Hi, I'd like you to start on our next AC servo motor, with the encoder built in. We make motors and sell them to builders of small packaging and pick-and-place machines. They're asking for 750 W at 3,000 rpm in the common 80 mm frame. That means 2.39 N m all day, 7.17 N m for three seconds and up to 5,000 rpm. Our 230 V three-phase drive gives 5 A continuous and 15 A peak. Plan on 30,000 a year. It's a middle-priced product, so cost counts, but a warranty return costs us more than a few grams of copper.

It has to bolt straight onto their machines: 80 mm square flange, four 6.5 mm holes on a 90 mm circle for M6 cap screws put in from behind, spigot 70 h7 by 3 mm. The shaft is 19 h6, 35 mm out, with a 6 x 6 x 22 key centred 21 mm from the flange face and an M5 thread in its end. Belts pull 335 N sideways at the middle of the key, and couplings push in with 167.5 N. Keep it within 110 mm behind the flange face and 2.3 kg without leads. Apart from the leads, nothing may stand more than 60 mm from the shaft axis. There's often a wall behind the motor, so the power and encoder leads must run forward.

It sits on an aluminium plate of about 250 x 250 x 6 mm, in 40 °C air with oil mist and splashes, so IP65. No fan, and no brake on this one. The drive needs the absolute angle within a turn, 17 bits, over a 5 V serial link, and the axis must creep smoothly. Service people should be able to change the encoder without pulling the rotor. Two limits from our shop: the winders lay wire with a needle that needs 4 mm of clear width, and the stamping press drops one piece a stroke.

The designer's answer:

**What the brief comes down to**

- Power: 2.39 N m × 314 rad/s = 750 W.
- Belt pull: with bearings 60 mm apart and the pull 36.5 mm ahead of the front one, the front bearing carries 335 × 96.5/60 = 539 N and the rear one 204 N.
- Heat: without a fan, nearly all losses leave through the flange and the skin. Winding temperature sets the design.

**Getting enough copper into an 80 mm frame**

1. *Twelve teeth, ten poles, one coil per tooth.* The end turns are short, which saves length and resistance. The core is 74 mm outside, 48 mm bore and 38.5 mm long: 110 sheets of 0.35 mm M270-35A.

2. *A core that opens out.* In a closed ring, the needle's 4 mm lane would leave about 20 mm² for each coil side, against 32 mm² without it. Copper loss would rise from 57 to about 91 W and the winding by roughly 118 K, above class F's 105 K. Twelve separate teeth would also solve this, but need 1,320 press strokes a stator instead of 110. So the teeth hang on thin hinges at the rim. Opened straight, they stand about 19.1 mm apart. The finished coils are 15.1 mm wide, so the needle has about 4 mm. The ring is then closed and welded at one seam.

3. *44 turns of 0.75 mm wire a tooth, four coils in series a phase.* With about 0.95 T in the gap, 176 turns give 37 V between leads per 1,000 rpm. That is 185 V at 5,000 rpm, below the 230 V supply. It also means about 0.57 N m/A hot, so 2.39 / 0.57 = 4.2 A. For peak torque I estimate 13.5 A, with saturation.

4. *Insulation that folds and pegs on.* Film liners stand 2.6 mm beyond the core and close over the wire. PPS end pieces carry the turns and, at the rear, the solder pins. A copper-heavy FR4 ring joins the twelve coils. Its 49 mm hole lets the 47 mm rotor through.

**A rotor that creeps smoothly**

5. *Surface magnets in two rows, 3° apart.* Twelve teeth and ten poles cog 60 times a turn, every 6°. Half of that between the rows cancels the main ripple and costs about 1% of torque. The sheet's key tab lies 1.5° beside a pole, so turning the second pack over gives the offset with one die.

6. *Holding the magnets.* At 5,000 rpm each 5.2 g magnet pulls outward with 0.0052 × 0.0215 × 524² = 31 N. Glue and a 0.2 mm glass wrap hold it. Running clearance is 0.5 mm. Brass plates at both ends take balancing putty.

**Bearings, and where the shaft may grow**

7. *Front: 6004, fixed.* A 19 mm shaft end has to pass through it, so 20 mm is the next bore. At 539 N its 9.4 kN rating gives (9,400/539)³ million turns, about 29,000 h at 3,000 rpm; grease will set the real life. A housing shoulder, a shim and circlips hold it both ways. Both rings are tight, so it has C3 clearance.

8. *Rear: 6202, floating.* The aluminium body grows more than the steel shaft. A wave washer (150 N/mm × 0.6 mm = 90 N) keeps the bearing loaded, and a greased O-ring stops its outer ring creeping.

9. *Shaft in C45.* The belt gives 335 N × 36.5 mm = 12.2 N m at the front bearing, about 16 MPa in 20 mm. Stiffness and standard fits set its size. The seal lies 2.5 mm behind the flange face: flush with the spigot, its 20 mm track would begin 5.5 mm ahead of the flange face, and pulleys would have to stop there. Bearings, core and shield lie 5.5 mm further back with it.

**Saving length and carrying heat**

10. *A die-cast A380 housing, shrunk round the core.* An extruded body would need a separate flange and another joint in the heat path. At 30,000 a year a die pays. Heating the housing to 160 °C opens its bore by about 0.23 mm, against 0.09 mm of interference.

11. *Bearing hubs inside the coil ends.* The front hub reaches 6.4 mm into the coil ends, and the connection ring lies round the rear hub.

12. *Recessed corners* give the M6 heads a way in from behind.

**An encoder for a hot motor**

13. *Magnetic, on the axis.* An optical disc needs a clean gap and a light source that lasts at over 90 °C. Here a 6 × 2 mm magnet turns 1 mm from a sensor chip. The grade is N35SH, for the hot shaft. The board's JST GH plug and socket are rated to only 85 °C, so a type for at least 105 °C must replace them. Hub, carrier and board come off from behind, with the rotor left in place.

**Leads forward, water out**

14. The power lead leaves the front of a cap on top of the body. The encoder lead rises from the cover and bends forward over the cap. A crimped sleeve on each takes the pull. The earth core has a spare loop, so it comes taut last. About 170 mm of encoder core lies round the encoder, so the cover can be set aside while plugged in.

15. The shaft has a two-lip FKM seal, the shield an O-ring squeezed 20%, and cover and cap have flat gaskets stopped at 0.8 mm by moulded collars.

**Making**

- Housing and rear shield: die-cast, with 0.5° of draft on the housing's outside and more on its cores; fitting faces machined afterwards. The model shows the housing's front ribs with sharp roots; the die's drawing must call for 0.8 mm radii there.
- Cover, cap, carrier, end insulators: injection moulded.
- Stator and rotor sheets: progressive dies, each from its own strip, since the press drops one piece.
- Shaft: turned, knurled, milled, ground. Encoder hub: turned brass.
- Gaskets, labels and liners: die-cut; the liners are then folded hot.
- Balance plates: stamped brass. Lead seal and wire bush: moulded rubber. Connection ring and encoder board: etched FR4.
- Bought: bearings, magnets, seals, circlips, screws, plugs, wire.

**Assembly**

1. Bond the stack; fit liners, insulators and pins; open, wind, close, weld. Solder the ring, test, varnish.
2. Shrink the housing over the stator, guided by a pin. Once it is cool, fit the front bearing, its shim and its circlip through the bore; the bearing's seals would not survive 160 °C.
3. Fit wire bush, gasket, earth lug and cap; solder the phase wires through the open rear.
4. Build and balance the rotor, press on the rear bearing, and guide it in from behind with the front inner ring supported. Fit shaft circlip and lip seal.
5. Fit shield, hub, carrier and board. Plug in the lead, set the zero, close the cover. Press in the key and stick on the labels.

For an encoder change, cover, board, carrier and hub come off in turn. The shield stays on, and the zero must be set again.

**Check against the brief**

- 2.39 N m continuous, 7.17 N m peak, 5,000 rpm: calculated at 4.2 A and 13.5 A, inside the drive's 5 and 15 A; to be tested.
- Winding heat: 57 W copper plus 23 W other losses; estimated rise 80 K of 105 K on the given plate; to be tested. Copper runs at 4.2/0.44 = 9.5 A/mm², which is high, and there is no temperature sensor, so the drive must provide overload protection.
- Shaft loads: met, 16 MPa in the shaft under the belt's pull, or 64 MPa with a notch factor of 4 for its grooves, against about 250 MPa for C45 in rotating bending; and about 6 MPa on the shaft circlip's groove under the 167.5 N push, against a yield point of about 340 MPa; grease life to be tested.
- Flange, spigot, shaft, key, thread: met; the shaft is 19 mm over its full 35 mm. The flat behind each hole is just 10 mm across, so it seats a plain M6 head, but no washer.
- Length: met, 103 mm over the cover's screw heads, under 110.
- Distance from axis: met, 54.5 mm at the flange's corners.
- Mass: about 2.12 kg estimated, under 2.3; to be weighed.
- Leads forward: met, the rearmost leaves 89 mm behind the flange face, within the motor's 103 mm.
- IP65: to be tested. The shaft lip is the weak point; I would promise no class there until then, and if it leaks, the seal must change. The housing may reach 96 °C, close to nitrile's limit, so the gaskets need an ageing test, and must change to HNBR if they harden. Metal that hot also burns a hand at a touch, so our mounting instructions, still to be written, must call for a guard on the machine that keeps fingers off and lets air through; the heat test has to be run with it on.
- 17 bits absolute over a 5 V serial link: the chip resolves it and the board is to send it over RS-485, but its controller, transceiver and regulator aren't in the model yet; accuracy to be tested.
- Smooth creep: to be tested.
- Encoder change without pulling the rotor: met.
- Needle width: about 4.0 mm against 4, so there is no margin; to be tested with the liners' flaps standing open. If the needle fouls, the coils must be made narrower.
- One piece a stroke: met; the steel from the stator's bore is scrap.
- No fan, no brake: met.
- Cost: not costed; to be worked out before the dies are ordered.

design.py (build123d, millimetres) builds the pieces and their assembly, and ends with product, the parts list, where each made piece names the folder of its shop programs. Its other words: bodies: what moves as one, the first standing still; joins: how the copies of a body hold; joints: a tree, each at 0 in the pose drawn; flexible: thin and springy; cables: drawn only; order: each copy with the way it comes from, and how far; show: about six seconds of the product at work; stands: false if it is held, hung or bolted down; mounted: what a wall, door or bench holds; in_place: wound, tied or threaded where it sits; carries: the load of its use; yearly: how many are made in a year; spec: the ratings, loads, sizes and flows of such a product; drives: what moves each axis; tools: tool points with their payload. Part 1 of 2:

FILE: design.py
"""AC servo motor: 80 mm flange, 750 W, 3,000 rpm, twelve teeth and ten poles, with a magnetic encoder.

Pieces on the motor's axis are drawn along their own z, toward the load, with y up.
Stations (..._Z) are measured along that axis from the flange face.
"""
from math import cos, radians, sin, sqrt, tan

from build123d import *


# Body section: a square with a round-bottomed recess at each corner and a lobe on either side of it
FRAME = 80
AXIS_HEIGHT = FRAME / 2
BODY_HALF, RECESS_AT, RECESS_R, LOBE_R = 39.4, 25.4, 7, 4  # at the housing's rear face
LOBE_OUT, LOBE_SIDE = 35, 21  # a screw in a lobe
FACE_STOCK, GATE_STOCK = 0.5, 0.8  # on cast faces; the gate lies in the thicker one

# Housing; IEC 72 style flange: holes on a 90 circle, spigot 70 h7
HOUSING_L, HOUSING_DRAFT = 79.5, 0.5
FLANGE_T, FLANGE_R, EAR_FILLET = 7, 5, 0.55
FLANGE_PCD, FLANGE_HOLE = 90, 6.5
SPIGOT_D, SPIGOT_H = 70, 3
KIDNEY_R, KIDNEY_W, KIDNEY_ARC, KIDNEY_Z = 25.5, 8, 50, -6.5  # four pockets in the spigot
FLOOR_Z, HUB_Z, HUB_D, RIB_Z, RIB_T = -10, -25, 46.8, -16, 3  # front wall, bearing hub and ribs; the coils' ends lie round the hub
LOBE_HOLE_D, LOBE_HOLE_L, LOBE_HOLE_DRAFT = 6, 18, 2  # cored into the eight thick lobes from the flange face
CAST_BORE_D, CAST_BORE_DRAFT = 73.7, 1.15
MOUTH_D, MOUTH_Z = 74.4, -75.5  # seat of the shield's spigot
SEAL_D, SEAL_W, SEAL_Z, WEB_HOLE = 35, 5, -2.5, 32  # shaft seal 20 x 35 x 5, far enough back for the shaft to be 19 right up to the flange face
WINDOW_W, WINDOW_L, WINDOW_R, WINDOW_Z = 9.5, 4.6, 2.2, -74  # for the phase wires
BUSH_WALL, BUSH_L, BUSH_RIM, BUSH_FIT = 0.65, 2.2, 0.6, 0.04  # it lines that window
CHAMFER, CAST_R = 0.5, 0.8

# Sealed bearings (bore, outside, width, over the inner ring) and their rings
FRONT_BEARING, FRONT_BEARING_Z = (20, 42, 12, 27), -21.5  # 6004, fixed; clearance C3, since both of its rings are tight
REAR_BEARING, REAR_BEARING_Z = (15, 35, 11, 21.4), -81  # 6202, floating
BEARING_FIT, TRACK_D = 0.008, 19.96  # journals k5; the seal's track lets the bearing pass without scoring
FRONT_SEAT_FIT, REAR_SEAT_PLAY = 0.02, 0.02  # 42 N6, with retaining compound for the hot motor, and 35 G6
SHIM_ID, SHIM_T, SHIM_LAND = 30, 0.2, 0.1  # DIN 988, picked from 0.1 to 0.5 so that the circlip holds the fixed bearing without play
BORE_RING_T, BORE_GROOVE_D, BORE_GROOVE_W = 1.75, 44.5, 1.85  # DIN 472, 42
BORE_GROOVE_Z = FRONT_BEARING_Z - SHIM_LAND
SHAFT_RING_T, SHAFT_GROOVE_D, SHAFT_GROOVE_W = 1.2, 19, 1.3  # DIN 471, 20
CREEP_RING_ID, CREEP_RING_CORD, CREEP_GROOVE_D, CREEP_GROOVE_W = 34.5, 1.5, 37.6, 2  # a greased O-ring, squeezed 13%: the floating ring can't creep round, and slides at about 20 N
CREEP_RING_Z = REAR_BEARING_Z + REAR_BEARING[2] / 2
WAVES, WAVE_OD, WAVE_ID, WAVE_T, WAVE_GAP, WAVE_SQUEEZE = 4, 34.4, 28, 0.4, 1.2, 0.6  # 150 N a mm: 90 N of preload

# Stator: twelve teeth on hinges, opened out straight for winding, then closed and welded at one seam
TEETH = 12
TOOTH_PITCH = 360 / TEETH
STATOR_D, STATOR_BORE, SHRINK_FIT = 74, 48, 0.09  # 0.03 of the fit is left at 110 C, which holds 50 N m
STATOR_TURN = -TOOTH_PITCH / 4  # so that neither a hinge nor a coil's pin lies at the top
SHEET_T, SHEETS = 0.35, 110
CORE_L = SHEET_T * SHEETS
CORE_FRONT_Z = -26.1
CORE_REAR_Z = CORE_FRONT_Z - CORE_L
TOOTH_W, TIP_AT, YOKE_AT, SLOT_GAP, SLOT_R = 5.6, 24.9, 33, 3.4, 0.4
HINGE_T, HINGE_L, HINGE_RELIEF, SEAM_ANGLE, SEAM_GROOVE = 0.45, 1.4, 0.5, 270, 1.4
HINGE_AT = STATOR_D / 2 - HINGE_T - HINGE_RELIEF / 2
SLIT = 0.01  # the yoke is sheared up to each hinge and closes without a gap; the cut is drawn this wide
PEG_D, PEG_L, PEG_AT = 1.6, 2, 34.4  # a hole behind each tooth, for the stacking rods and the insulators' pegs
NOTCH_W, NOTCH_DEPTH = 2.6, 1.2  # a keyway along the stack's top, which slides in on the stator pin
STATOR_PIN_D, STATOR_PIN_L, STATOR_PIN_AT, STATOR_PIN_Z = 2.5, 4, 35.9, -63  # under the cap, inside its gasket
LINER_T, LINER_PROUD, LINER_FLAPS, FLAP_GAP = 0.2, 2.6, (7.6, 3), 0.02  # 2.6 of creepage from wire to core at the ends, and 3 round the short flap
SADDLE_H, SADDLE_R = 3, 0.8  # the insulator on each end of a tooth
END_FLANGE_T, END_FLANGE_W, END_FLANGE_H = 0.9, 9.4, 7.2
END_WALL_T, END_WALL_W, END_WALL_H, END_NOTCH_W = 1.2, 15.6, 8, 6.4  # the wire passes through the notch, on either side of the post
POST_W, POST_L, POST_H = 2.8, 2.5, 5.8
TURNS, WIRE_D, WIRE_OVER_ENAMEL = 44, 0.75, 0.83  # laid in six layers of 9, 8, 9, 8, 7 and 3; there is room for 46
COIL_FROM, COIL_TO, COIL_W = TIP_AT + LINER_T + 0.05, YOKE_AT - LINER_T - 0.05, TOOTH_W + 2 * LINER_T + 0.1
COIL_BUILD, COIL_GAP = 4.5, 0.25  # its thickness, and its distance from the slot's middle
PIN_W, PIN_L, PIN_AT, PIN_SUNK, PIN_SEAT_D, PIN_HOLE = 0.8, 8, 34, 3.2, 1, 1.2  # square pins, whose corners bite into round seats; 2.2 is free for the wire and 1 stands behind the ring
RING_OD, RING_ID, RING_T = 71, STATOR_BORE + 1, 1.6  # the rotor goes in through the ring
RING_Z = CORE_REAR_Z - END_WALL_H
PHASE_PITCH, PHASE_Y, PHASE_HOLE = 5.4, 28, 1.4  # pads of the three phase wires, whose trimmed ends stop within the board

# Rotor: two bonded packs of one sheet, the second turned over
POLES, ROW_OFFSET = 10, 3
ROTOR_CORE_D, POLE_RIB_W, POLE_RIB_H = 39.4, 1, 0.6
TAB_W, TAB_H = 2.94, 1  # a key in the sheet's bore
POLE_ANGLE = 90 + ROW_OFFSET / 2  # the tab lies half the offset beside a pole
MAGNET_T, MAGNET_EDGE, MAGNET_ARC, GLUE = 3.5, 2.2, 32, 0.05
ROTOR_D, WRAP_T = 47, 0.2
BALANCE_D, BALANCE_T, BALANCE_HOLE, BALANCE_PCD = 39, 1.5, 3.5, 30.5

# Shaft: 19 h6 x 35 with a DIN 6885 key
SHAFT_D, SHAFT_OUT, TRACK_Z = 19, 35, -1.5
COLLAR_D, CORE_SEAT_D, CORE_FIT, SHOULDER_D = 25, 22, 0.08, 19  # the fit is over the knurl's crests
KNURL_RUNOUT = 0.3  # at the collar; the knurl runs on under the front balance plate
CORE_PILOT_L, CORE_PILOT_PLAY, TAB_WAY_W, TAB_WAY_DEPTH = 3, 0.1, 3, 1.3  # a pack's tab is in its keyway before the knurl grips
TAB_WAY_Z = CORE_FRONT_Z - 0.1  # the middle of that keyway's round end
TAIL_D, TAIL_Z = 8, -91.5
KEY_W, KEY_L, KEY_Z, KEYWAY_W, KEYWAY_DEPTH = 6, 22, 21, 5.97, 3.5  # 6 P9
RELIEF_DEPTH, CENTRE_D, TAIL_CENTRE_D = 0.25, 6.5, 2.5

# Rear shield
SHIELD_T, SHIELD_GROW, SHIELD_DRAFT = 6, 0.2, 2
SHIELD_Z = -HOUSING_L
SHIELD_BACK_Z = SHIELD_Z - SHIELD_T
POCKET_R, POCKET_FLOOR = 4.8, 3  # open pockets round the shield screws
REGISTER_D, REGISTER_ID, REGISTER_L, REGISTER_FLARE = MOUTH_D - 0.04, 70.4, 3.2, 1.2  # its mouth flares to keep 2 from the coils' pins
O_RING_ID, O_RING_CORD, O_GROOVE_D, O_GROOVE_W, O_GROOVE_AT = 72.5, 1, 72.8, 1.4, 0.4
SHIELD_WALL, SHIELD_HUB_D, PILOT_D = 3.5, 42, 24
DOWEL_D, DOWEL_L, DOWEL_SUNK = 3, 8, 5

# Encoder
ENCODER_HUB_D, ENCODER_HUB_L, TAIL_IN_HUB, SET_SCREW_AT, HUB_WEB_HOLE = 14, 9.5, 7, 4, 5
TARGET_D, TARGET_T, TARGET_GAP = 6, 2, 2
ENCODER_HUB_Z = TAIL_Z + TAIL_IN_HUB
BOARD_Z = ENCODER_HUB_Z - ENCODER_HUB_L - TARGET_GAP
BOARD_D, BOARD_T, BOARD_PITCH, BOARD_HOLE, BOARD_PEG, BOARD_PEG_AT = 38, 1.2, 30, 2.4, 2, 16.3
CARRIER_PITCH, CARRIER_EAR, CARRIER_FOOT, CARRIER_WALL, CARRIER_PILOT_L = 46, 8, 2, 1.6, 2
SOCKET_W, SOCKET_L, SOCKET_H, SOCKET_Y = 9.5, 4.1, 4.25, 15.4
SENSOR = (5, 4.4, 1)

# Encoder cover
GASKET_T, GASKET_GAP, GASKET_W = 1, 0.8, 3.1
COVER_Z = SHIELD_BACK_Z - GASKET_GAP
COVER_H, COVER_GROW, COVER_DRAFT, COVER_WALL, COVER_EDGE = 13.2, 0.5, 1, 2.2, 1
BOSS_D, BOSS_TOP_D, BOSS_H = 54, 46, 3
NOTCH_SIDE, NOTCH_OUT = 17.3, 30.7  # two opposite lobes are cut away
HEAD_RELIEF = 1.3  # over the heads of the shield screws
COVER_THREAD, TOP_SCREW_SIDE, TOP_SCREW_SUNK = 2.5, 13.3, 1.5
STOP_D, STOP_SUNK = 4.6, 1  # collars that locate the cover and limit the gasket's squeeze
BLOCK_W, BLOCK_WALL = 24, 2.2
BLOCK_SIDE = [(0, 38), (0, 47), (-4.7, 49.7), (-7.8, 49.6), (-8.2, 48.5), (-8.9, 48.4), (-10.3, 46.3, 2), (-11.8, 39.4), (-11.9, 38)]  # (z, y)
OUTLET_W, OUTLET_SIDE = 12, [(0, 40.2), (2.8, 40.4), (2.8, 46.5), (-7.6, 49.9), (-7.7, 49), (-7.7, 40.2)]  # the raised middle of the block, (z, y)
BLOCK_CORE = [(0, 40.4), (0, 45.2), (-5, 45), (-8.5, 44.8), (-9.4, 40.6)]  # cored on either side of it, (z, y)
ENCODER_LEAD_D, ENCODER_LEAD_LEAN, ENCODER_LEAD_AT = 5.8, 18, (-2.5, 49.3)
LEAD_HOLE, LEAD_SEAT_D, LEAD_SEAT_AT, LEAD_MOUTH_D = 6, 8.4, -7, 11  # the seal's seat, along the lead; drilled, so that no parting line crosses it
LEAD_PILOTS = [(7, 5.8, -3.6, 43.8), (5.2, 2.6, -5.1, 36)]  # cored where that seat is drilled: (width, length, z, y of the end)
LEAD_SEAL_L, LEAD_SEAL_BEAD = 5.4, 0.2  # two beads inside and two outside, squeezed 21% between lead and seat
LEAD_STOP_AF, LEAD_STOP_L, LEAD_STOP_AT = 7, 2.5, -13.6  # a sleeve crimped on the sheath bears on the wall's inside
LOOP_R, LOOP_BEND = 26, 5  # the cores' spare length lies once round the encoder

# Power lead cap: its x runs along the motor from its rear edge, its z up
CAP_SEAT = 39.2  # milled flat on the housing, above the axis
CAP_L, CAP_W, CAP_H, CAP_SKIRT, CAP_TOP_W, CAP_BEVEL_L, CAP_BEVEL_R, CAP_WALL, CAP_R = 21, 28, 13.3, 7.5, 20, 7.5, 18, 1.8, 1.5
CAP_SCREW_X, CAP_SCREW_Y, CAP_NOTCH_W = (3.5, 16), 10.5, 5.4  # the heads lie in notches that are open to the side
CAP_STOP_D, CAP_SEAL_T = 4, 0.8  # collars that limit the gasket's squeeze, and washers that seal the screws' heads
NOSE_L, NOSE_W = 3.5, 15
POWER_LEAD_D, POWER_LEAD_Z, CORE_D = 6.5, 6.5, 1.5
GLAND_THREAD, GLAND_THREAD_L, GLAND_SEAL_D, GLAND_SEAL_L, GLAND_SQUEEZE, GLAND_SEAT_X, GLAND_WALL_X = 10, 5.5, 9, 4, 0.7, 17, 15.6  # four threads, which bear 2 kN
POWER_STOP_AF, POWER_STOP_L, STOP_RIB_T = 8, 3, 1.2  # a sleeve crimped on the sheath: the wall takes its pull and two ribs its twist
EARTH_X, EARTH_Y, EARTH_BAY_L = 9.75, 8, 6.5
EARTH_LOOP = [((6.5, -4.9, 1.4), (-1, -0.2, 0.3)), ((3, -4.8, 5.2), (0, 0, 1)), ((7.5, -4, 9.2), (1, 0.4, 0))]  # (point, heading)
LUG_T, LUG_TURN, LUG_NECK, LUG_BARREL, LUG_BARREL_D, LOCK_WASHER_T = 0.8, -85, 3.6, 3.4, 2.6, 0.4

# Labels, without their print
LABEL_T = 0.15
HANDLING_LABEL, HANDLING_Y = (35.5, 12.5), -0.5
WARNING_SIDE, WARNING_Z, WARNING_Y = 17, -38.2, -2.7
RATING_LABEL, RATING_Z = (44, 26), -38

# Screw places, across the axis
SHIELD_SCREWS = [(LOBE_OUT, LOBE_SIDE), (-LOBE_SIDE, LOBE_OUT), (-LOBE_OUT, -LOBE_SIDE), (LOBE_SIDE, -LOBE_OUT)]
LOBES = SHIELD_SCREWS + [(y, x) for x, y in SHIELD_SCREWS]
LOBE_CORES = [(x * 0.99, y * 0.99) for x, y in SHIELD_SCREWS]  # the cover's lobes over them are cored out
SIDE_SCREWS = [(-LOBE_OUT, LOBE_SIDE), (LOBE_OUT, -LOBE_SIDE)]
TOP_SCREWS = [(TOP_SCREW_SIDE, LOBE_OUT), (-TOP_SCREW_SIDE, -LOBE_OUT)]
CARRIER_SCREWS = [(CARRIER_PITCH / 2, 0), (-CARRIER_PITCH / 2, 0)]
BOARD_SCREWS = [(BOARD_PITCH / 2, 0), (-BOARD_PITCH / 2, 0)]
DOWEL_AT = (LOBE_SIDE, LOBE_OUT)
CAP_SCREWS = [(x, side * CAP_SCREW_Y) for x in CAP_SCREW_X for side in (-1, 1)]
TOOTH_ANGLES = [TOOTH_PITCH * (k + 0.5) for k in range(TEETH)]
SLOT_ANGLES = [TOOTH_PITCH * k for k in range(TEETH)]

# Tapped holes: thread, pitch, tapped depth, drilled depth
SHIELD_TAP = (4, 0.7, 10.5, 13)
TOP_TAP = (COVER_THREAD, 0.45, 4.4, 5.2)
CARRIER_TAP = (3, 0.5, 5, 6.5)
SHAFT_TAP = (5, 0.8, 12, 16)
DOWEL_HOLE = (DOWEL_D, 0.2, DOWEL_SUNK + 0.5, DOWEL_SUNK + 1.2)  # reamed
CAP_THREAD, EARTH_THREAD, SHIELD_HOLE = 2.5, 3, 4.5

LOW = (Align.CENTER, Align.CENTER, Align.MIN)
HIGH = (Align.CENTER, Align.CENTER, Align.MAX)


def slope(degrees):
    return tan(radians(degrees))


def polar(r, degrees):
    return r * cos(radians(degrees)), r * sin(radians(degrees))


def turn(point, degrees):
    c, s = polar(1, degrees)
    return point[0] * c - point[1] * s, point[0] * s + point[1] * c


def profile(points, plane=Plane.XZ):
    """A closed sketch through (u, v) or (u, v, corner radius); on XZ it is the half section of a turned shape."""
    with BuildSketch(plane) as sketch:
        with BuildLine():
            Polyline([p[:2] for p in points], close=True)
        make_face()
        for u, v, r in (p for p in points if len(p) == 3):
            fillet(sketch.vertices().sort_by_distance((u, v, 0))[0], r)
    return sketch.sketch


def rounded(sketch, r):
    """The sketch with radius r at each of its sharp corners."""
    ends = [(e @ t, e % t) for e in sketch.edges() for t in (0, 1)]
    sharp = [p for p, a in ends for q, b in ends if (p - q).length < 1e-5 and abs(a.dot(b)) < 0.99]
    with BuildSketch() as soft:
        add(sketch)
        fillet([v for v in soft.vertices() if any((v.center() - p).length < 1e-5 for p in sharp)], r)
    return soft.sketch


def drafted(sketch, z0, z1, angle):
    """A prism from the sketch, laid at z0, to z1; it narrows by the angle on the way."""
    way = 1 if z1 > z0 else -1
    prisms = []
    for face in sketch.faces():
        with BuildPart() as prism:
            extrude(Pos(0, 0, z0) * face, abs(z1 - z0), dir=(0, 0, way))
            draft(prism.faces().filter_by(Axis.Z, reverse=True), Plane((0, 0, z0), z_dir=(0, 0, way)), angle)
        prisms += prism.solids()
    return Part() + prisms


def flats_at(part, z):
    return part.faces().filter_by(Axis.Z).filter_by_position(Axis.Z, z - 0.01, z + 0.01)


def body_outline(grow=0):
    """The section of housing, shield and cover."""
    half, recess = BODY_HALF + grow, RECESS_AT + grow
    corner = [(half, recess, LOBE_R + grow), (recess, recess, RECESS_R - grow), (recess, half, LOBE_R + grow)]
    return profile([(*turn(p, 90 * k), p[2]) for k in range(4) for p in corner], Plane.XY)


def lobes(corners, r):
    """What lies outward of each (x, y), rounded by r at that corner: it takes a lobe off the section."""
    with BuildSketch() as sketch:
        for x, y in corners:
            with Locations((x * (1 + 10 / abs(x)), y * (1 + 10 / abs(y)))):
                RectangleRounded(20, 20, r)
    return sketch.sketch


def lobes_round(screws, r):
    """The lobes of these screws, to r inward of each."""
    return lobes([(x * (1 - r / abs(x)), y * (1 - r / abs(y))) for x, y in screws], r)


def notches(grow=0):
    x, y = NOTCH_SIDE - grow, NOTCH_OUT - grow
    return lobes([(x, y), (-x, -y)], 1.5 + grow)


def tapped(thread, pitch, depth, drilled, point=140):
    """Half section of a blind tapped hole that goes down from z = 0."""
    core = (thread - pitch) / 2
    return profile([(0, 0), (thread / 2, 0), (thread / 2, -depth), (core, -depth), (core, -drilled), (0, -drilled - core / slope(point / 2))])


def hole_of(*sizes):
    with BuildPart() as hole:
        revolve(tapped(*sizes), Axis.Z)
    return hole.part


# ---------------------------------------------------------------- housing and shield

def corner_recess():
    """What the die takes out of one corner of the body, behind the flange ear."""
    grow = (HOUSING_L - FLANGE_T) * slope(HOUSING_DRAFT)
    half, recess, far = BODY_HALF + grow + 0.05, RECESS_AT + grow, FRAME * 0.6
    section = [(far, far), (recess - 8, far), (recess - 8, half), (recess, half, LOBE_R + grow), (recess, recess, RECESS_R - grow), (half, recess, LOBE_R + grow), (half, recess - 8), (far, recess - 8)]
    with BuildPart() as tool:
        add(drafted(profile(section, Plane.XY), -FLANGE_T, -HOUSING_L - 2, -HOUSING_DRAFT))
        ear = tool.faces().sort_by(Axis.Z)[-1]
        fillet([e for e in ear.edges() if max(e.center().X, e.center().Y) < half + 0.1], EAR_FILLET)
    return tool.part


def cast_housing():
    """The die casting, with stock on its fitting faces."""
    back, front = -HOUSING_L - FACE_STOCK, SPIGOT_H + FACE_STOCK
    seat, web = FRONT_BEARING[1] / 2 - 0.4, SEAL_Z - SEAL_W + FACE_STOCK
    wall = CAST_BORE_D / 2 - (FLOOR_Z - back) * slope(CAST_BORE_DRAFT)
    lean = (FLOOR_Z - HUB_Z) * slope(2.6)
    with BuildPart() as casting:
        with BuildSketch(mode=Mode.PRIVATE) as flange:
            RectangleRounded(FRAME, FRAME, FLANGE_R)
        add(drafted(flange.sketch, GATE_STOCK, back, HOUSING_DRAFT))
        with PolarLocations(0, 4):
            add(corner_recess(), mode=Mode.SUBTRACT)
        with Locations((0, 0, GATE_STOCK)):
            Cone(SPIGOT_D / 2 + 0.6, SPIGOT_D / 2 + 0.4, front - GATE_STOCK, align=LOW)
        fillet(flats_at(casting, GATE_STOCK)[0].inner_wires()[0].edges(), CAST_R)
        revolve(profile([(0, back), (CAST_BORE_D / 2, back), (wall, FLOOR_Z, 1.5), (HUB_D / 2 + lean, FLOOR_Z, 1.5), (HUB_D / 2, HUB_Z, 1), (seat, HUB_Z),
                         (seat - lean, FLOOR_Z, 0.8), (WEB_HOLE / 2 - 0.4, FLOOR_Z), (WEB_HOLE / 2 - 0.7, web), (SEAL_D / 2 - 0.8, web, 0.5), (SEAL_D / 2 - 0.4, front), (0, front)]),
                Axis.Z, mode=Mode.SUBTRACT)
        with BuildSketch(mode=Mode.PRIVATE) as ribs:  # from the hub to the wall; their roots are drawn sharp, and have CAST_R in the die
            with PolarLocations((HUB_D + STATOR_D) / 4 - 0.4, 4, 45):
                Rectangle((STATOR_D - HUB_D) / 2 + 1.2, RIB_T + 1)
        add(drafted(ribs.sketch, FLOOR_Z + 0.5, RIB_Z, 3))
        with BuildSketch(mode=Mode.PRIVATE) as kidneys:
            for k in range(4):
                SlotArc(Edge.make_circle(KIDNEY_R, start_angle=90 * k - KIDNEY_ARC / 2, end_angle=90 * k + KIDNEY_ARC / 2), KIDNEY_W)
        add(drafted(kidneys.sketch, front, KIDNEY_Z, 5), mode=Mode.SUBTRACT)
        with Locations([(x, y, GATE_STOCK) for x, y in LOBES]):
            Cone(LOBE_HOLE_D / 2 - LOBE_HOLE_L * slope(LOBE_HOLE_DRAFT), LOBE_HOLE_D / 2, LOBE_HOLE_L, align=HIGH, mode=Mode.SUBTRACT)
        fillet([e for z in (KIDNEY_Z, GATE_STOCK - LOBE_HOLE_L) for e in flats_at(casting, z).edges()], CAST_R)
    return casting.part


def housing_front():
    """Flange face and spigot as (radius, z), from the seal bore outward."""
    return [(SEAL_D / 2, SPIGOT_H), (SPIGOT_D / 2 - CHAMFER, SPIGOT_H), (SPIGOT_D / 2, SPIGOT_H - CHAMFER), (SPIGOT_D / 2, 0), (FRAME * 0.72, 0)]


def seal_bore():
    return [(SEAL_D / 2 + 0.3, SPIGOT_H), (SEAL_D / 2, SPIGOT_H - 0.8), (SEAL_D / 2, SEAL_Z - SEAL_W), (WEB_HOLE / 2, SEAL_Z - SEAL_W)]


def stator_bore():
    return [(MOUTH_D / 2 + 0.2, -HOUSING_L), (MOUTH_D / 2, -HOUSING_L + CHAMFER), (MOUTH_D / 2, MOUTH_Z), (STATOR_D / 2, MOUTH_Z + 1), (STATOR_D / 2, CORE_FRONT_Z),
            (STATOR_D / 2 - 2, CORE_FRONT_Z)]


def front_seat():
    r, floor = (FRONT_BEARING[1] - FRONT_SEAT_FIT) / 2, FRONT_BEARING_Z + FRONT_BEARING[2]
    return [(r + CHAMFER, HUB_Z), (r, HUB_Z + CHAMFER), (r, floor), (WEB_HOLE / 2, floor)]


def make_housing():
    top = Plane((0, CAP_SEAT, -HOUSING_L), x_dir=(0, 0, 1), z_dir=(0, 1, 0))  # the cap's own x and y
    with BuildPart() as housing:
        add(cast_housing())
        front, bore = housing_front(), stator_bore()
        revolve(profile([(0, SPIGOT_H), *front[1:], (front[-1][0], SPIGOT_H + 2), (0, SPIGOT_H + 2)]), Axis.Z, mode=Mode.SUBTRACT)
        with Locations((0, 0, -HOUSING_L)):
            Cylinder(FRAME, 2, align=HIGH, mode=Mode.SUBTRACT)
        revolve(profile([(0, -HOUSING_L), *bore, (0, CORE_FRONT_Z)]), Axis.Z, mode=Mode.SUBTRACT)
        revolve(profile([(0, HUB_Z), *front_seat(), *seal_bore()[::-1], (0, SPIGOT_H)]), Axis.Z, mode=Mode.SUBTRACT)
        with Locations((0, 0, BORE_GROOVE_Z)):
            Cylinder(BORE_GROOVE_D / 2, BORE_GROOVE_W, align=HIGH, mode=Mode.SUBTRACT)
        with PolarLocations(FLANGE_PCD / 2, 4, 45):
            CounterSinkHole(FLANGE_HOLE / 2, FLANGE_HOLE / 2 + 0.3, FLANGE_T + 0.5, 90)
        with Locations(Plane.XY.offset(-HOUSING_L).rotated((180, 0, 0))):
            with Locations([(x, -y) for x, y in SHIELD_SCREWS]):
                add(hole_of(*SHIELD_TAP), mode=Mode.SUBTRACT)
            with Locations((DOWEL_AT[0], -DOWEL_AT[1])):
                add(hole_of(*DOWEL_HOLE), mode=Mode.SUBTRACT)
        with BuildSketch(top):  # the cap's seat
            RectangleRounded(2 * CAP_L + 1, CAP_W + 1, WINDOW_R)
        extrude(amount=2, mode=Mode.SUBTRACT)
        with BuildSketch(top):  # window, cap screws, earth screw and stator pin
            with Locations((WINDOW_Z + HOUSING_L, 0)):
                RectangleRounded(WINDOW_L, WINDOW_W, WINDOW_R)
            with Locations(CAP_SCREWS):
                Circle(CAP_THREAD / 2)
            with Locations((EARTH_X, EARTH_Y)):
                Circle(EARTH_THREAD / 2)
            with Locations((STATOR_PIN_Z + HOUSING_L, 0)):
                Circle(STATOR_PIN_D / 2)
        extrude(amount=-6, mode=Mode.SUBTRACT)
    return housing.part


def cast_shield():
    """The die casting, with stock on its fitting faces; z = 0 is the face that meets the housing."""
    back, web = -SHIELD_T - FACE_STOCK, SHIELD_WALL - SHIELD_T
    hub, floor = REAR_BEARING_Z + REAR_BEARING[2] - SHIELD_Z, REAR_BEARING_Z - WAVE_GAP - SHIELD_Z + FACE_STOCK
    seat, rim, mouth = REAR_BEARING[1] / 2 - 0.4, REGISTER_L + FACE_STOCK, REGISTER_ID / 2 + REGISTER_FLARE
    with BuildPart() as casting:
        add(drafted(body_outline(SHIELD_GROW), GATE_STOCK, back, SHIELD_DRAFT))
        add(drafted(lobes_round(SHIELD_SCREWS, POCKET_R), -POCKET_FLOOR, back, -4), mode=Mode.SUBTRACT)
        with Locations((0, 0, GATE_STOCK)):
            Cone(REGISTER_D / 2 + 0.6, REGISTER_D / 2 + 0.4, rim - GATE_STOCK, align=LOW)
        fillet(flats_at(casting, GATE_STOCK)[0].inner_wires()[0].edges(), CAST_R)
        Cylinder(SHIELD_HUB_D / 2 + 1, hub, align=LOW)
        revolve(profile([(0, back), (PILOT_D / 2 - 0.8, back), (PILOT_D / 2 - 0.4, floor), (seat - 0.6, floor, 0.8), (seat, hub), (SHIELD_HUB_D / 2, hub, 1),
                         (SHIELD_HUB_D / 2 + 0.6, web, 1.5), (REGISTER_ID / 2 - 0.3, web, 1.5), (REGISTER_ID / 2, O_GROOVE_AT + O_GROOVE_W), (mouth, rim), (mouth, hub + 1), (0, hub + 1)]),
                Axis.Z, mode=Mode.SUBTRACT)
        with BuildSketch(Plane.XY.offset(web - 0.5)):  # ribs
            with PolarLocations((SHIELD_HUB_D + REGISTER_ID) / 4, 4, 45):
                Rectangle((REGISTER_ID - SHIELD_HUB_D) / 2 + 1.5, RIB_T)
        extrude(amount=4, taper=5)
        fillet(casting.edges(Select.NEW), CAST_R)
        with Locations([(x, y, web - 0.5) for x, y in CARRIER_SCREWS]):  # bosses of the encoder's screws
            Cone(4, 3.5, 5.5, align=LOW)
        fillet(casting.edges(Select.NEW), CAST_R)
    return casting.part


def shield_register():
    return [(REGISTER_ID / 2 - 1, REGISTER_L), (REGISTER_D / 2 - 0.3, REGISTER_L), (REGISTER_D / 2, REGISTER_L - 0.6), (REGISTER_D / 2, 0), (FRAME * 0.62, 0)]


def rear_seat():
    r, hub, floor = (REAR_BEARING[1] + REAR_SEAT_PLAY) / 2, REAR_BEARING_Z + REAR_BEARING[2] - SHIELD_Z, REAR_BEARING_Z - WAVE_GAP - SHIELD_Z
    return [(r + CHAMFER, hub), (r, hub - CHAMFER), (r, floor), (PILOT_D / 2, floor), (PILOT_D / 2, -SHIELD_T)]


def make_shield():
    back = Plane.XY.offset(-SHIELD_T).rotated((180, 0, 0))
    with BuildPart() as shield:
        add(cast_shield())
        register, seat = shield_register(), rear_seat()
        revolve(profile([*register, (register[-1][0], REGISTER_L + 1), (register[0][0], REGISTER_L + 1)]), Axis.Z, mode=Mode.SUBTRACT)
        with Locations((0, 0, -SHIELD_T)):
            Cylinder(FRAME, 2, align=HIGH, mode=Mode.SUBTRACT)
        revolve(profile([(0, seat[0][1]), *seat[:-1], (PILOT_D / 2, -SHIELD_T + 0.3), (PILOT_D / 2 + 0.3, -SHIELD_T), (0, -SHIELD_T)]), Axis.Z, mode=Mode.SUBTRACT)
        with BuildSketch(Plane.XY.offset(O_GROOVE_AT)):
            Circle(REGISTER_D / 2 + 1)
            Circle(O_GROOVE_D / 2, mode=Mode.SUBTRACT)
        extrude(amount=O_GROOVE_W, mode=Mode.SUBTRACT)
        with Locations((0, 0, CREEP_RING_Z - SHIELD_Z)):
            Cylinder(CREEP_GROOVE_D / 2, CREEP_GROOVE_W, mode=Mode.SUBTRACT)
        with BuildSketch():
            with Locations(SHIELD_SCREWS):
                Circle(SHIELD_HOLE / 2)
            with Locations(SIDE_SCREWS):
                Circle(COVER_THREAD / 2)
            with Locations(DOWEL_AT):
                Circle((DOWEL_D + 0.2) / 2)
        extrude(amount=-SHIELD_T, mode=Mode.SUBTRACT)
        with Locations(back):
            with Locations([(x, -y) for x, y in SIDE_SCREWS]):
                Cylinder((STOP_D + 0.2) / 2, STOP_SUNK, align=HIGH, mode=Mode.SUBTRACT)
            with Locations([(x, -y) for x, y in TOP_SCREWS]):
                add(hole_of(*TOP_TAP, 180), mode=Mode.SUBTRACT)
            with Locations(CARRIER_SCREWS):
                add(hole_of(*CARRIER_TAP), mode=Mode.SUBTRACT)
    return shield.part


# ---------------------------------------------------------------- cover, cap and their seals

def cover_outline():
    with BuildSketch() as outline:
        add(body_outline(COVER_GROW))
        add(notches(), mode=Mode.SUBTRACT)
    return rounded(outline.sketch, 1.3)


def cover_room(wall):
    """The inside of the cover's sealing wall, which passes inward of every screw."""
    with BuildSketch() as room:
        add(body_outline(COVER_GROW - wall))
        add(lobes_round(SHIELD_SCREWS, POCKET_R + wall), mode=Mode.SUBTRACT)
        add(lobes_round(SIDE_SCREWS + TOP_SCREWS, STOP_D / 2 + wall - 0.6), mode=Mode.SUBTRACT)
        add(notches(wall), mode=Mode.SUBTRACT)
    return rounded(room.sketch, 1)


def boss_section(wall):
    """Half section of the round boss, or of the room in it."""
    base, shift = -COVER_H + wall, wall * 0.35
    r0, r1 = BOSS_D / 2 - shift, BOSS_TOP_D / 2 - shift
    return profile([(0, base + 0.5), (r0 + 1.5, base + 0.5), (r0 + 1.5, base), (r0, base, 3), (r1, base - BOSS_H, 3), (0, base - BOSS_H)])


def boss_room():
    with BuildPart() as room:
        revolve(boss_section(COVER_WALL), Axis.Z)
    return room.part


def across(points, width):
    """A prism across the motor, from a side view in (z, y)."""
    with BuildPart() as prism:
        extrude(profile([(p[1], p[0], *p[2:]) for p in points], Plane.YZ), width / 2, both=True)
    return prism.part


def strip(width, low, z0=0, z1=-COVER_H):
    """A block from the height low upward, which is drafted from z0 to z1."""
    return drafted(profile([(-width / 2, low), (width / 2, low), (width / 2, low + 20), (-width / 2, low + 20)], Plane.XY), z0, z1, COVER_DRAFT)


def lead_outlet():
    """The middle of the block, which stands out over the shield."""
    depths = [z for z, y in OUTLET_SIDE]
    with BuildPart() as outlet:
        add(strip(OUTLET_W, BODY_HALF - 5, min(depths) - 1, max(depths) + 1))
        add(across(OUTLET_SIDE, BLOCK_W), mode=Mode.INTERSECT)
    return outlet.part


def block_cores():
    with BuildPart() as cores:
        add(strip(BLOCK_W - 2 * BLOCK_WALL, BODY_HALF - 5))
        add(across(BLOCK_CORE, BLOCK_W), mode=Mode.INTERSECT)
        add(strip(OUTLET_W + 0.1, BODY_HALF - 6, -COVER_H, 1), mode=Mode.SUBTRACT)
    return cores.part


def lead_block():
    with BuildPart() as block:
        add(strip(BLOCK_W, BODY_HALF - 5))
        add(across(BLOCK_SIDE, BLOCK_W + 1), mode=Mode.INTERSECT)
        add(block_cores(), mode=Mode.SUBTRACT)
        add(lead_outlet())
    return block.part


def lead_axis():
    """The encoder lead's way out through its seal, in the cover's coordinates."""
    return Plane((0, ENCODER_LEAD_AT[1], ENCODER_LEAD_AT[0]), x_dir=(1, 0, 0), z_dir=(0, *polar(1, ENCODER_LEAD_LEAN)))


def lead_bore():
    """The seal's seat and the hole under it. The cover's rim runs on unbroken in front of them."""
    hole, seat, mouth, inside = LEAD_HOLE / 2, LEAD_SEAT_D / 2, LEAD_MOUTH_D / 2, LEAD_STOP_AT - 0.5
    with BuildPart() as bore:
        revolve(profile([(0, inside), (hole, inside), (hole, LEAD_SEAT_AT - (seat - hole) / slope(59)), (seat, LEAD_SEAT_AT), (seat, seat - mouth), (mouth, 0), (0, 0)]), Axis.Z)
    return Location(lead_axis()) * bore.part


def lead_pilot():
    with BuildPart() as pilot:
        for width, length, z, y in LEAD_PILOTS:
            with BuildSketch(Plane((0, y, z), x_dir=(1, 0, 0), z_dir=(0, 1, 0))):
                SlotOverall(width - 0.1, length - 0.1)
            extrude(amount=18, taper=-0.6)
    return pilot.part


def moulded_cover():
    """The moulding, before the lead's seat is drilled; z = 0 is the rim that lies on the gasket."""
    depth = COVER_H - COVER_WALL
    with BuildPart() as cover:
        add(drafted(cover_outline(), 0, -COVER_H, COVER_DRAFT))
        fillet(cover.faces().sort_by(Axis.Z)[0].edges(), COVER_EDGE)
        revolve(boss_section(0), Axis.Z)
        add(lead_block())
        add(drafted(cover_room(COVER_WALL), 0, -depth, COVER_DRAFT), mode=Mode.SUBTRACT)
        add(boss_room(), mode=Mode.SUBTRACT)
        add(lead_pilot(), mode=Mode.SUBTRACT)
        add(drafted(lobes_round(SHIELD_SCREWS, POCKET_R), 0, -HEAD_RELIEF, 3), mode=Mode.SUBTRACT)
        with Locations([(x, y, -1) for x, y in LOBE_CORES]):
            Cone(2.7, 2.9, depth - 1, align=HIGH, mode=Mode.SUBTRACT)
        with Locations(SIDE_SCREWS):
            Cone(STOP_D / 2, STOP_D / 2 - 0.05, GASKET_GAP + STOP_SUNK, align=LOW)
        with Locations(TOP_SCREWS):
            Cylinder(STOP_D / 2, GASKET_GAP, align=LOW)
        with Locations([(x, y, GASKET_GAP + STOP_SUNK) for x, y in SIDE_SCREWS + TOP_SCREWS]):
            Cone(3 / 2, 2.7 / 2, COVER_H + GASKET_GAP + STOP_SUNK, align=HIGH, mode=Mode.SUBTRACT)
        with Locations([(x, y, -COVER_H) for x, y in TOP_SCREWS]):
            Cone(2.6, 2.5, TOP_SCREW_SUNK, align=LOW, mode=Mode.SUBTRACT)
    return cover.part


def make_cover():
    with BuildPart() as cover:
        add(moulded_cover())
        add(lead_bore(), mode=Mode.SUBTRACT)
    return cover.part


def make_cover_gasket():
    with BuildSketch() as outside:
        add(body_outline(COVER_GROW))
        add(lobes_round(SHIELD_SCREWS, POCKET_R - 0.2), mode=Mode.SUBTRACT)
        add(notches(-0.8), mode=Mode.SUBTRACT)
    with BuildPart() as gasket:
        with BuildSketch():
            add(rounded(outside.sketch, 1))
            add(cover_room(GASKET_W), mode=Mode.SUBTRACT)
            with Locations(SIDE_SCREWS + TOP_SCREWS):
                Circle(STOP_D / 2, mode=Mode.SUBTRACT)
        extrude(amount=GASKET_T)
    return gasket.part


def make_lead_seal():
    """A sleeve between the lead and its seat; z = 0 lies on the seat's floor."""
    ribbed = [(k * LEAD_SEAL_L / 4, LEAD_SEAL_BEAD, 0.8) if k % 2 else (k * LEAD_SEAL_L / 4, -LEAD_SEAL_BEAD) for k in range(5)]  # (z, how far it stands into what it seals)
    with BuildPart() as seal:
        revolve(profile([(LEAD_SEAT_D / 2 + bead, z, *r) for z, bead, *r in ribbed] + [(ENCODER_LEAD_D / 2 - bead, z, *r) for z, bead, *r in ribbed[::-1]]), Axis.Z)
    return seal.part


def cap_roof(wall):
    """What lies under the cap's top, its rounded back and its two bevels, wall inside them."""
    rise, side = CAP_H - CAP_SKIRT, (CAP_W - CAP_TOP_W) / 2
    top, drop = CAP_H - wall, wall * sqrt(1 + (rise / side) ** 2)
    y = CAP_W / 2 - side * (top - CAP_SKIRT + drop) / rise
    back = RadiusArc((0, CAP_SKIRT), (CAP_BEVEL_L, CAP_H), CAP_BEVEL_R).arc_center
    with BuildPart() as roof:
        with BuildSketch(Plane.XZ):
            with Locations(back):
                Circle(CAP_BEVEL_R - wall)
                Rectangle(2 * CAP_L, 2 * CAP_BEVEL_R, align=(Align.MIN, Align.CENTER))
        extrude(amount=CAP_W, both=True)
        extrude(profile([(-CAP_W / 2, 0), (CAP_W / 2, 0), (CAP_W / 2, CAP_SKIRT - drop), (y, top, 1), (-y, top, 1), (-CAP_W / 2, CAP_SKIRT - drop)], Plane.YZ),
                2 * CAP_L, mode=Mode.INTERSECT)
    return roof.part


def cap_notches():
    """Room for the screws' heads, above the skirt. The rear pair is open to the back as well."""
    (rear, front), inner, half = CAP_SCREW_X, CAP_SCREW_Y - CAP_NOTCH_W / 2, CAP_NOTCH_W / 2
    with BuildSketch() as notches:
        for x0, x1 in ((-half, rear + half), (front - half, front + half)):
            with Locations([((x0 + x1) / 2, side * (inner + CAP_NOTCH_W)) for side in (-1, 1)]):
                RectangleRounded(x1 - x0, 2 * CAP_NOTCH_W, 1)
    return drafted(notches.sketch, CAP_SKIRT, CAP_H + 1, -1)


def cap_hollow():
    """A cross that keeps a whole wall from each notch, and a low bay for the earth screw."""
    keep = CAP_NOTCH_W / 2 + CAP_WALL
    x0, x1, y0, y1 = CAP_SCREW_X[0] + keep, CAP_SCREW_X[1] - keep, CAP_SCREW_Y - keep + 0.1, CAP_W / 2 - CAP_WALL
    half = [(CAP_WALL, y0, 1), (x0, y0, 1), (x0, y1, 1), (x1, y1, 1), (x1, y0, 1), (GLAND_WALL_X, y0, 0.4)]
    with BuildPart() as hollow:
        add(drafted(profile(half[::-1] + [(x, -y, r) for x, y, r in half], Plane.XY), 0, CAP_H, 0.6))
        add(cap_roof(CAP_WALL), mode=Mode.INTERSECT)
        with BuildSketch(mode=Mode.PRIVATE) as bay:
            with Locations((EARTH_X, 0)):
                RectangleRounded(EARTH_BAY_L, 2 * y1 + 0.1, 1)
        add(drafted(bay.sketch, 0, CAP_SKIRT - CAP_WALL - 0.2, 1))
        with BuildSketch(mode=Mode.PRIVATE) as ribs:  # on either side of the lead's stop sleeve
            with Locations([(GLAND_WALL_X - POWER_STOP_L / 2, side * (POWER_STOP_AF / 2 + 0.15 + 1.5)) for side in (-1, 1)]):
                RectangleRounded(STOP_RIB_T, 3, 0.3)
        add(drafted(ribs.sketch, 0, CAP_H, -0.6), mode=Mode.SUBTRACT)
    return hollow.part


def moulded_cap():
    """The moulding, before the gland's thread is tapped."""
    nose = Plane.YZ.offset(CAP_L + NOSE_L).shift_origin((CAP_L + NOSE_L, 0, POWER_LEAD_Z))
    with BuildPart() as cap:
        with BuildSketch():
            with Locations((CAP_L / 2, 0)):
                RectangleRounded(CAP_L, CAP_W, CAP_R)
            with Locations((CAP_L, 0)):
                RectangleRounded(2 * NOSE_L, NOSE_W, 1)
        extrude(amount=CAP_H, taper=1)
        add(cap_roof(0), mode=Mode.INTERSECT)
        add(cap_hollow(), mode=Mode.SUBTRACT)
        add(cap_notches(), mode=Mode.SUBTRACT)
        with Locations([(x, y, -GASKET_GAP) for x, y in CAP_SCREWS]):
            Cone(CAP_STOP_D / 2 - 0.02, CAP_STOP_D / 2, GASKET_GAP, align=LOW)
            Cone(2.85 / 2, 2.7 / 2, CAP_SKIRT + GASKET_GAP, align=LOW, mode=Mode.SUBTRACT)
        with Locations(nose):
            Cone(GLAND_SEAL_D / 2 - 0.08, GLAND_SEAL_D / 2, CAP_L + NOSE_L - GLAND_SEAT_X, align=HIGH, mode=Mode.SUBTRACT)
            Cylinder(POWER_LEAD_D / 2 + 0.25, CAP_L + NOSE_L - GLAND_WALL_X + 1, align=HIGH, mode=Mode.SUBTRACT)
    return cap.part


def make_cap():
    with BuildPart() as cap:
        add(moulded_cap())
        with Locations(Plane.YZ.offset(CAP_L + NOSE_L)):
            with Locations((0, POWER_LEAD_Z)):
                Cylinder(GLAND_THREAD / 2, GLAND_THREAD_L, align=HIGH, mode=Mode.SUBTRACT)  # M10 x 1
    return cap.part


def make_cap_gasket():
    """A frame outside the screws, held at its corners by the cap's collars."""
    rear, front = CAP_SCREW_X
    with BuildPart() as gasket:
        with BuildSketch():
            with Locations((CAP_L / 2, 0)):
                RectangleRounded(CAP_L, CAP_W, 2)
            with Locations(((rear + front) / 2, 0)):
                RectangleRounded(front - rear + CAP_STOP_D, 2 * CAP_SCREW_Y + CAP_STOP_D, CAP_STOP_D / 2, mode=Mode.SUBTRACT)
        extrude(amount=GASKET_T)
    return gasket.part


def make_wire_bush():
    """z = 0 lies on the cap's seat. It keeps the phase wires off the window's edges."""
    inside = BUSH_WALL - BUSH_FIT
    with BuildPart() as bush:
        for grow, amount in ((BUSH_FIT, -BUSH_L), (BUSH_RIM, BUSH_WALL)):
            with BuildSketch():
                RectangleRounded(WINDOW_L + 2 * grow, WINDOW_W + 2 * grow, WINDOW_R + grow)
                RectangleRounded(WINDOW_L - 2 * inside, WINDOW_W - 2 * inside, WINDOW_R - inside, mode=Mode.SUBTRACT)
            extrude(amount=amount)
    return bush.part


def make_handling_label():
    with BuildPart() as label:
        with BuildSketch():
            RectangleRounded(*HANDLING_LABEL, 0.5)
        extrude(amount=LABEL_T)
    return label.part


def make_warning_label():
    with BuildPart() as label:
        extrude(profile([(*polar(WARNING_SIDE / sqrt(3), 90 + 120 * k), 0.8) for k in range(3)], Plane.XY), LABEL_T, dir=(0, 0, 1))
    return label.part


def make_rating_label():
    with BuildPart() as label:
        with BuildSketch():
            RectangleRounded(*RATING_LABEL, 2)
        extrude(amount=LABEL_T)
    return label.part


# ---------------------------------------------------------------- stator

def on_tooth(along, beside, side):
    """A point of the slot on +x, measured along the tooth on that side and beside its middle."""
    return turn((along, -side * beside), side * TOOTH_PITCH / 2)


def slot_corners():
    """Round the slot, from the back of one tooth tip to the other's."""
    flank = TOOTH_W / 2
    corners = [on_tooth(TIP_AT, flank, -1), on_tooth(YOKE_AT, flank, -1), (YOKE_AT / cos(radians(TOOTH_PITCH / 2)), 0), on_tooth(YOKE_AT, flank, 1), on_tooth(TIP_AT, flank, 1)]
    return [(*p, SLOT_R) for p in corners]


def slot():
    """One slot with its opening, which runs on into the bore."""
    x, y = (TIP_AT - SLOT_GAP / 2 * sin(radians(TOOTH_PITCH / 2))) / cos(radians(TOOTH_PITCH / 2)), SLOT_GAP / 2
    inside = STATOR_BORE / 2 - 1
    return profile([(inside, -y, 0.4), (x, -y, 0.3), *slot_corners(), (x, y, 0.3), (inside, y, 0.4)], Plane.XY)


def stack_notch():
    """The keyway in the rim; it runs on into the scrap."""
    floor, y = STATOR_D / 2 - NOTCH_DEPTH, NOTCH_W / 2
    corners = [(floor, -y), (STATOR_D / 2 + 0.4, -y), (STATOR_D / 2 + 0.4, y), (floor, y)]
    return profile([(*turn(p, 90 - STATOR_TURN), 0.2) for p in corners], Plane.XY)


def hinge_relief():
    """Behind the slot on +x; the web outside it is the hinge."""
    with BuildSketch() as relief:
        with Locations((HINGE_AT, 0)):
            SlotOverall(HINGE_L, HINGE_RELIEF, rotation=90)
    return relief.sketch


def make_stator_lamination():
    hinges = [Rot(0, 0, a) for a in SLOT_ANGLES if a != SEAM_ANGLE]
    with BuildPart() as sheet:
        with BuildSketch():
            Circle((STATOR_D + SHRINK_FIT) / 2)
            Circle(STATOR_BORE / 2, mode=Mode.SUBTRACT)
            with PolarLocations(0, TEETH):
                add(slot(), mode=Mode.SUBTRACT)
            with PolarLocations(YOKE_AT, TEETH):
                Rectangle(HINGE_AT - YOKE_AT + 0.1, SLIT, align=(Align.MIN, Align.CENTER), mode=Mode.SUBTRACT)
            with Locations(hinges):
                add(hinge_relief(), mode=Mode.SUBTRACT)
            with Locations(polar(STATOR_D / 2, SEAM_ANGLE)):  # the seam's weld lies in this groove
                Circle(SEAM_GROOVE / 2, mode=Mode.SUBTRACT)
            with PolarLocations(PEG_AT, TEETH, TOOTH_PITCH / 2):
                Circle(PEG_D / 2, mode=Mode.SUBTRACT)
            add(stack_notch(), mode=Mode.SUBTRACT)
        extrude(amount=SHEET_T)
    return sheet.part


def liner_path(inset=0):
    """Beside the tooth on +x: long flap, tooth tip, flank, yoke, short flap. The flaps lie along the slot's middle, the long one outside."""
    half, r = TOOTH_PITCH / 2, SLOT_R - inset
    tip, yoke, flank = TIP_AT + inset, YOKE_AT - inset, TOOTH_W / 2 + inset
    long, short = FLAP_GAP + inset, 2 * FLAP_GAP + LINER_T + inset
    ends = TIP_AT / cos(radians(half)) + LINER_FLAPS[0], YOKE_AT / cos(radians(half)) - LINER_FLAPS[1]
    corners = [(tip, tip * slope(half) - long / cos(radians(half))), (tip, flank), (yoke, flank), (yoke, yoke * slope(half) - short / cos(radians(half)))]
    return [turn((ends[0], -long), half), *((*p, r) for p in corners), turn((ends[1], -short), half)]


def make_slot_liner():
    """It wraps one side of a coil: its flaps stand open for winding and are then folded over the wire."""
    with BuildPart() as liner:
        extrude(profile(liner_path() + liner_path(LINER_T)[::-1], Plane.XY), CORE_L + 2 * LINER_PROUD, dir=(0, 0, 1))
    return liner.part


def upright(at_x, thick, wide, high, r):
    """A drafted block across the tooth on +x, with rounded upright edges."""
    with BuildPart() as block:
        with BuildSketch():
            with Locations((at_x, 0)):
                Rectangle(thick, wide)
        extrude(amount=high, taper=0.6)
        fillet(block.edges().filter_by(lambda e: abs((e % 0).Z) > 0.9), r)
    return block.part

def make_end_insulator():
    """On one end of the tooth on +x; z = 0 lies on the core. A saddle for the wire between a flange and a notched wall, with a post for the pin and a peg."""
    inner, outer = TIP_AT - END_FLANGE_T / 2, YOKE_AT + END_WALL_T / 2
    with BuildPart() as insulator:
        with BuildSketch(Plane.YZ.offset(inner)):
            add(profile([(-TOOTH_W / 2, 0), (TOOTH_W / 2, 0), (TOOTH_W / 2 - 0.03, SADDLE_H, SADDLE_R), (0.03 - TOOTH_W / 2, SADDLE_H, SADDLE_R)], Plane.XY))
        extrude(amount=outer - inner)
        add(upright(inner, END_FLANGE_T, END_FLANGE_W, END_FLANGE_H, 0.3))
        add(upright(outer, END_WALL_T, END_WALL_W, END_WALL_H, 0.3))
        extrude(profile([(-END_NOTCH_W / 2, SADDLE_H, 0.5), (END_NOTCH_W / 2, SADDLE_H, 0.5), (END_NOTCH_W / 2 + 0.1, END_WALL_H + 1), (-END_NOTCH_W / 2 - 0.1, END_WALL_H + 1)], Plane.YZ.offset(YOKE_AT)),
                END_WALL_T, dir=(1, 0, 0), mode=Mode.SUBTRACT)
        add(upright(PIN_AT + 0.1, POST_L, POST_W, POST_H, 0.6))
        with Locations((PEG_AT, 0)):
            Cone(PEG_D / 2 - 0.1, PEG_D / 2 - 0.02, PEG_L, align=HIGH)
        with Locations((PIN_AT, 0, POST_H)):
            Cylinder(PIN_SEAT_D / 2, PIN_SUNK, align=HIGH, mode=Mode.SUBTRACT)
    return insulator.part


def make_coil():
    """The turns round the tooth on +x, and the tail that goes twice round its pin; z = 0 is the middle of the core."""
    length, wrap = CORE_L + 2 * SADDLE_H, -CORE_L / 2 - POST_H - 0.1
    build = COIL_FROM * slope(TOOTH_PITCH / 2) - COIL_GAP / cos(radians(TOOTH_PITCH / 2)) - COIL_W / 2
    with BuildPart() as coil:
        with BuildSketch(Plane.YZ.offset(COIL_FROM)):
            RectangleRounded(COIL_W + 2 * build, length + 2 * build, SADDLE_R + build)
        extrude(amount=COIL_TO - COIL_FROM, taper=-TOOTH_PITCH / 2)
        with BuildSketch(Plane.YZ.offset(COIL_FROM)):
            RectangleRounded(COIL_W + 2 * COIL_BUILD, length + 2 * COIL_BUILD, SADDLE_R + COIL_BUILD)
            RectangleRounded(COIL_W, length, SADDLE_R, mode=Mode.SUBTRACT)
        extrude(amount=COIL_TO - COIL_FROM, mode=Mode.INTERSECT)
        with BuildSketch(Plane.XY.offset(wrap)):
            with Locations((PIN_AT, 0)):
                RectangleRounded(PIN_W + 0.04 + 2 * WIRE_D, PIN_W + 0.04 + 2 * WIRE_D, WIRE_D + 0.14)
                RectangleRounded(PIN_W + 0.04, PIN_W + 0.04, 0.14, mode=Mode.SUBTRACT)
        extrude(amount=-2 * WIRE_OVER_ENAMEL)
        with BuildSketch(Plane.YZ.offset(COIL_TO - WIRE_D)):
            with Locations(((PIN_W + WIRE_OVER_ENAMEL) / 2, wrap - WIRE_OVER_ENAMEL / 2)):
                Circle(WIRE_D / 2 - 0.03)
        extrude(amount=PIN_AT - COIL_TO + WIRE_D)
    return coil.part


def make_coil_pin():
    with BuildPart() as pin:
        with BuildSketch():
            RectangleRounded(PIN_W, PIN_W, 0.12)
        extrude(amount=PIN_L)
        chamfer(pin.faces().filter_by(Axis.Z).edges(), 0.1)
    return pin.part


def make_connection_ring():
    with BuildPart() as board:
        with BuildSketch():
            Circle(RING_OD / 2)
            Circle(RING_ID / 2, mode=Mode.SUBTRACT)
            with PolarLocations(PIN_AT, TEETH, TOOTH_PITCH / 2):
                Circle(PIN_HOLE / 2, mode=Mode.SUBTRACT)
            with Locations([(side * PHASE_PITCH, PHASE_Y) for side in (-1, 0, 1)]):
                Circle(PHASE_HOLE / 2, mode=Mode.SUBTRACT)
        extrude(amount=RING_T)
    return board.part


# ---------------------------------------------------------------- rotor

def shaft_front():
    """(radius, z) from the output end to the collar."""
    d, track, journal = SHAFT_D / 2, TRACK_D / 2, (FRONT_BEARING[0] + BEARING_FIT) / 2
    groove = FRONT_BEARING_Z + FRONT_BEARING[2] + SHAFT_GROOVE_W / 2
    return [(d - 1, SHAFT_OUT), (d, SHAFT_OUT - 1), (d, TRACK_Z + 1.5), (track, TRACK_Z), (track, groove), (journal, groove), (journal, FRONT_BEARING_Z),
            (COLLAR_D / 2 - 0.3, FRONT_BEARING_Z), (COLLAR_D / 2, FRONT_BEARING_Z - 0.3)]


def shaft_rear():
    """(radius, z) from the tail to the collar; the core's seat is knurled."""
    tail, journal, seat = TAIL_D / 2 - 0.01, (REAR_BEARING[0] + BEARING_FIT) / 2, (CORE_SEAT_D + CORE_FIT) / 2
    start, shoulder, end = REAR_BEARING_Z - 1, REAR_BEARING_Z + REAR_BEARING[2], CORE_REAR_Z - BALANCE_T
    pilot, lead, collar = (CORE_SEAT_D - CORE_PILOT_PLAY) / 2, end - CORE_PILOT_L, CORE_FRONT_Z + BALANCE_T
    return [(tail - CHAMFER, TAIL_Z), (tail, TAIL_Z + CHAMFER), (tail, start), (journal - CHAMFER, start), (journal, start + CHAMFER), (journal, shoulder), (SHOULDER_D / 2, shoulder),
            (SHOULDER_D / 2, lead), (pilot - CHAMFER, lead), (pilot, lead + CHAMFER), (pilot, end - 0.5), (seat, end), (seat, collar - KNURL_RUNOUT), (CORE_SEAT_D / 2, collar), (COLLAR_D / 2, collar)]


def shaft_grooves():
    """(root diameter, lower z): the circlip's groove, and the reliefs at the two bearings' shoulders."""
    return [(SHAFT_GROOVE_D, FRONT_BEARING_Z + FRONT_BEARING[2]), (FRONT_BEARING[0] - 2 * RELIEF_DEPTH, FRONT_BEARING_Z),
            (REAR_BEARING[0] - 2 * RELIEF_DEPTH, REAR_BEARING_Z + REAR_BEARING[2] - SHAFT_GROOVE_W)]


def make_shaft():
    with BuildPart() as shaft:
        revolve(profile([(0, SHAFT_OUT), *shaft_front(), *shaft_rear()[::-1], (0, TAIL_Z)]), Axis.Z)
        for root, z in shaft_grooves():
            with BuildSketch(Plane.XY.offset(z)):
                Circle(COLLAR_D / 2)
                Circle(root / 2, mode=Mode.SUBTRACT)
            extrude(amount=SHAFT_GROOVE_W, mode=Mode.SUBTRACT)
        with BuildSketch(Plane((0, SHAFT_D / 2 - KEYWAY_DEPTH, KEY_Z), x_dir=(0, 0, 1), z_dir=(0, 1, 0))):
            SlotOverall(KEY_L, KEYWAY_W)
        extrude(amount=KEY_W, mode=Mode.SUBTRACT)
        with BuildSketch(Plane((0, CORE_SEAT_D / 2 - TAB_WAY_DEPTH, (TAB_WAY_Z + REAR_BEARING_Z) / 2), x_dir=(0, 0, 1), z_dir=(0, 1, 0))):  # open to the rear
            SlotCenterToCenter(TAB_WAY_Z - REAR_BEARING_Z, TAB_WAY_W)
        extrude(amount=TAB_WAY_W, mode=Mode.SUBTRACT)
        with Locations((0, 0, SHAFT_OUT)):
            add(hole_of(*SHAFT_TAP), mode=Mode.SUBTRACT)
            Cone(0, CENTRE_D / 2, CENTRE_D / 2 / slope(30), align=HIGH, mode=Mode.SUBTRACT)  # centres for grinding
        with Locations((0, 0, TAIL_Z)):
            Cone(TAIL_CENTRE_D / 2, 0, TAIL_CENTRE_D / 2 / slope(30), align=LOW, mode=Mode.SUBTRACT)
    return shaft.part


def make_rotor_lamination():
    with BuildPart() as sheet:
        with BuildSketch():
            Circle(ROTOR_CORE_D / 2)
            with PolarLocations(ROTOR_CORE_D / 2, POLES, POLE_ANGLE + 180 / POLES):  # ribs between the magnets
                RectangleRounded(2 * POLE_RIB_H, POLE_RIB_W, 0.2)
            Circle(CORE_SEAT_D / 2, mode=Mode.SUBTRACT)
            with Locations((0, CORE_SEAT_D / 2)):
                RectangleRounded(TAB_W, 2 * TAB_H, 0.3)
        extrude(amount=SHEET_T)
    return sheet.part


def make_magnet():
    """A crowned segment, in the rotor's coordinates on +x."""
    r, half = ROTOR_CORE_D / 2 + GLUE, MAGNET_ARC / 2
    with BuildPart() as magnet:
        with BuildSketch():
            with BuildLine():
                inner = ThreePointArc(polar(r, -half), (r, 0), polar(r, half))
                outer = ThreePointArc(polar(r + MAGNET_EDGE, -half), (r + MAGNET_T, 0), polar(r + MAGNET_EDGE, half))
                Line(inner @ 0, outer @ 0)
                Line(inner @ 1, outer @ 1)
            make_face()
        extrude(amount=CORE_L / 2)
    return magnet.part


def make_wrap():
    with BuildPart() as wrap:
        Cylinder(ROTOR_D / 2, CORE_L, align=LOW)
        Cylinder(ROTOR_D / 2 - WRAP_T, CORE_L, align=LOW, mode=Mode.SUBTRACT)
    return wrap.part


def make_balance_plate():
    with BuildPart() as plate:
        with BuildSketch():
            Circle(BALANCE_D / 2)
            Circle(CORE_SEAT_D / 2, mode=Mode.SUBTRACT)
            with PolarLocations(BALANCE_PCD / 2, POLES):  # putty in these holes balances the rotor
                Circle(BALANCE_HOLE / 2, mode=Mode.SUBTRACT)
        extrude(amount=BALANCE_T)
    return plate.part


# ---------------------------------------------------------------- encoder

def hub_tail_bore():
    return [(TAIL_D / 2 + 0.3, 0), (TAIL_D / 2, -0.3), (TAIL_D / 2, -TAIL_IN_HUB), (HUB_WEB_HOLE / 2, -TAIL_IN_HUB)]
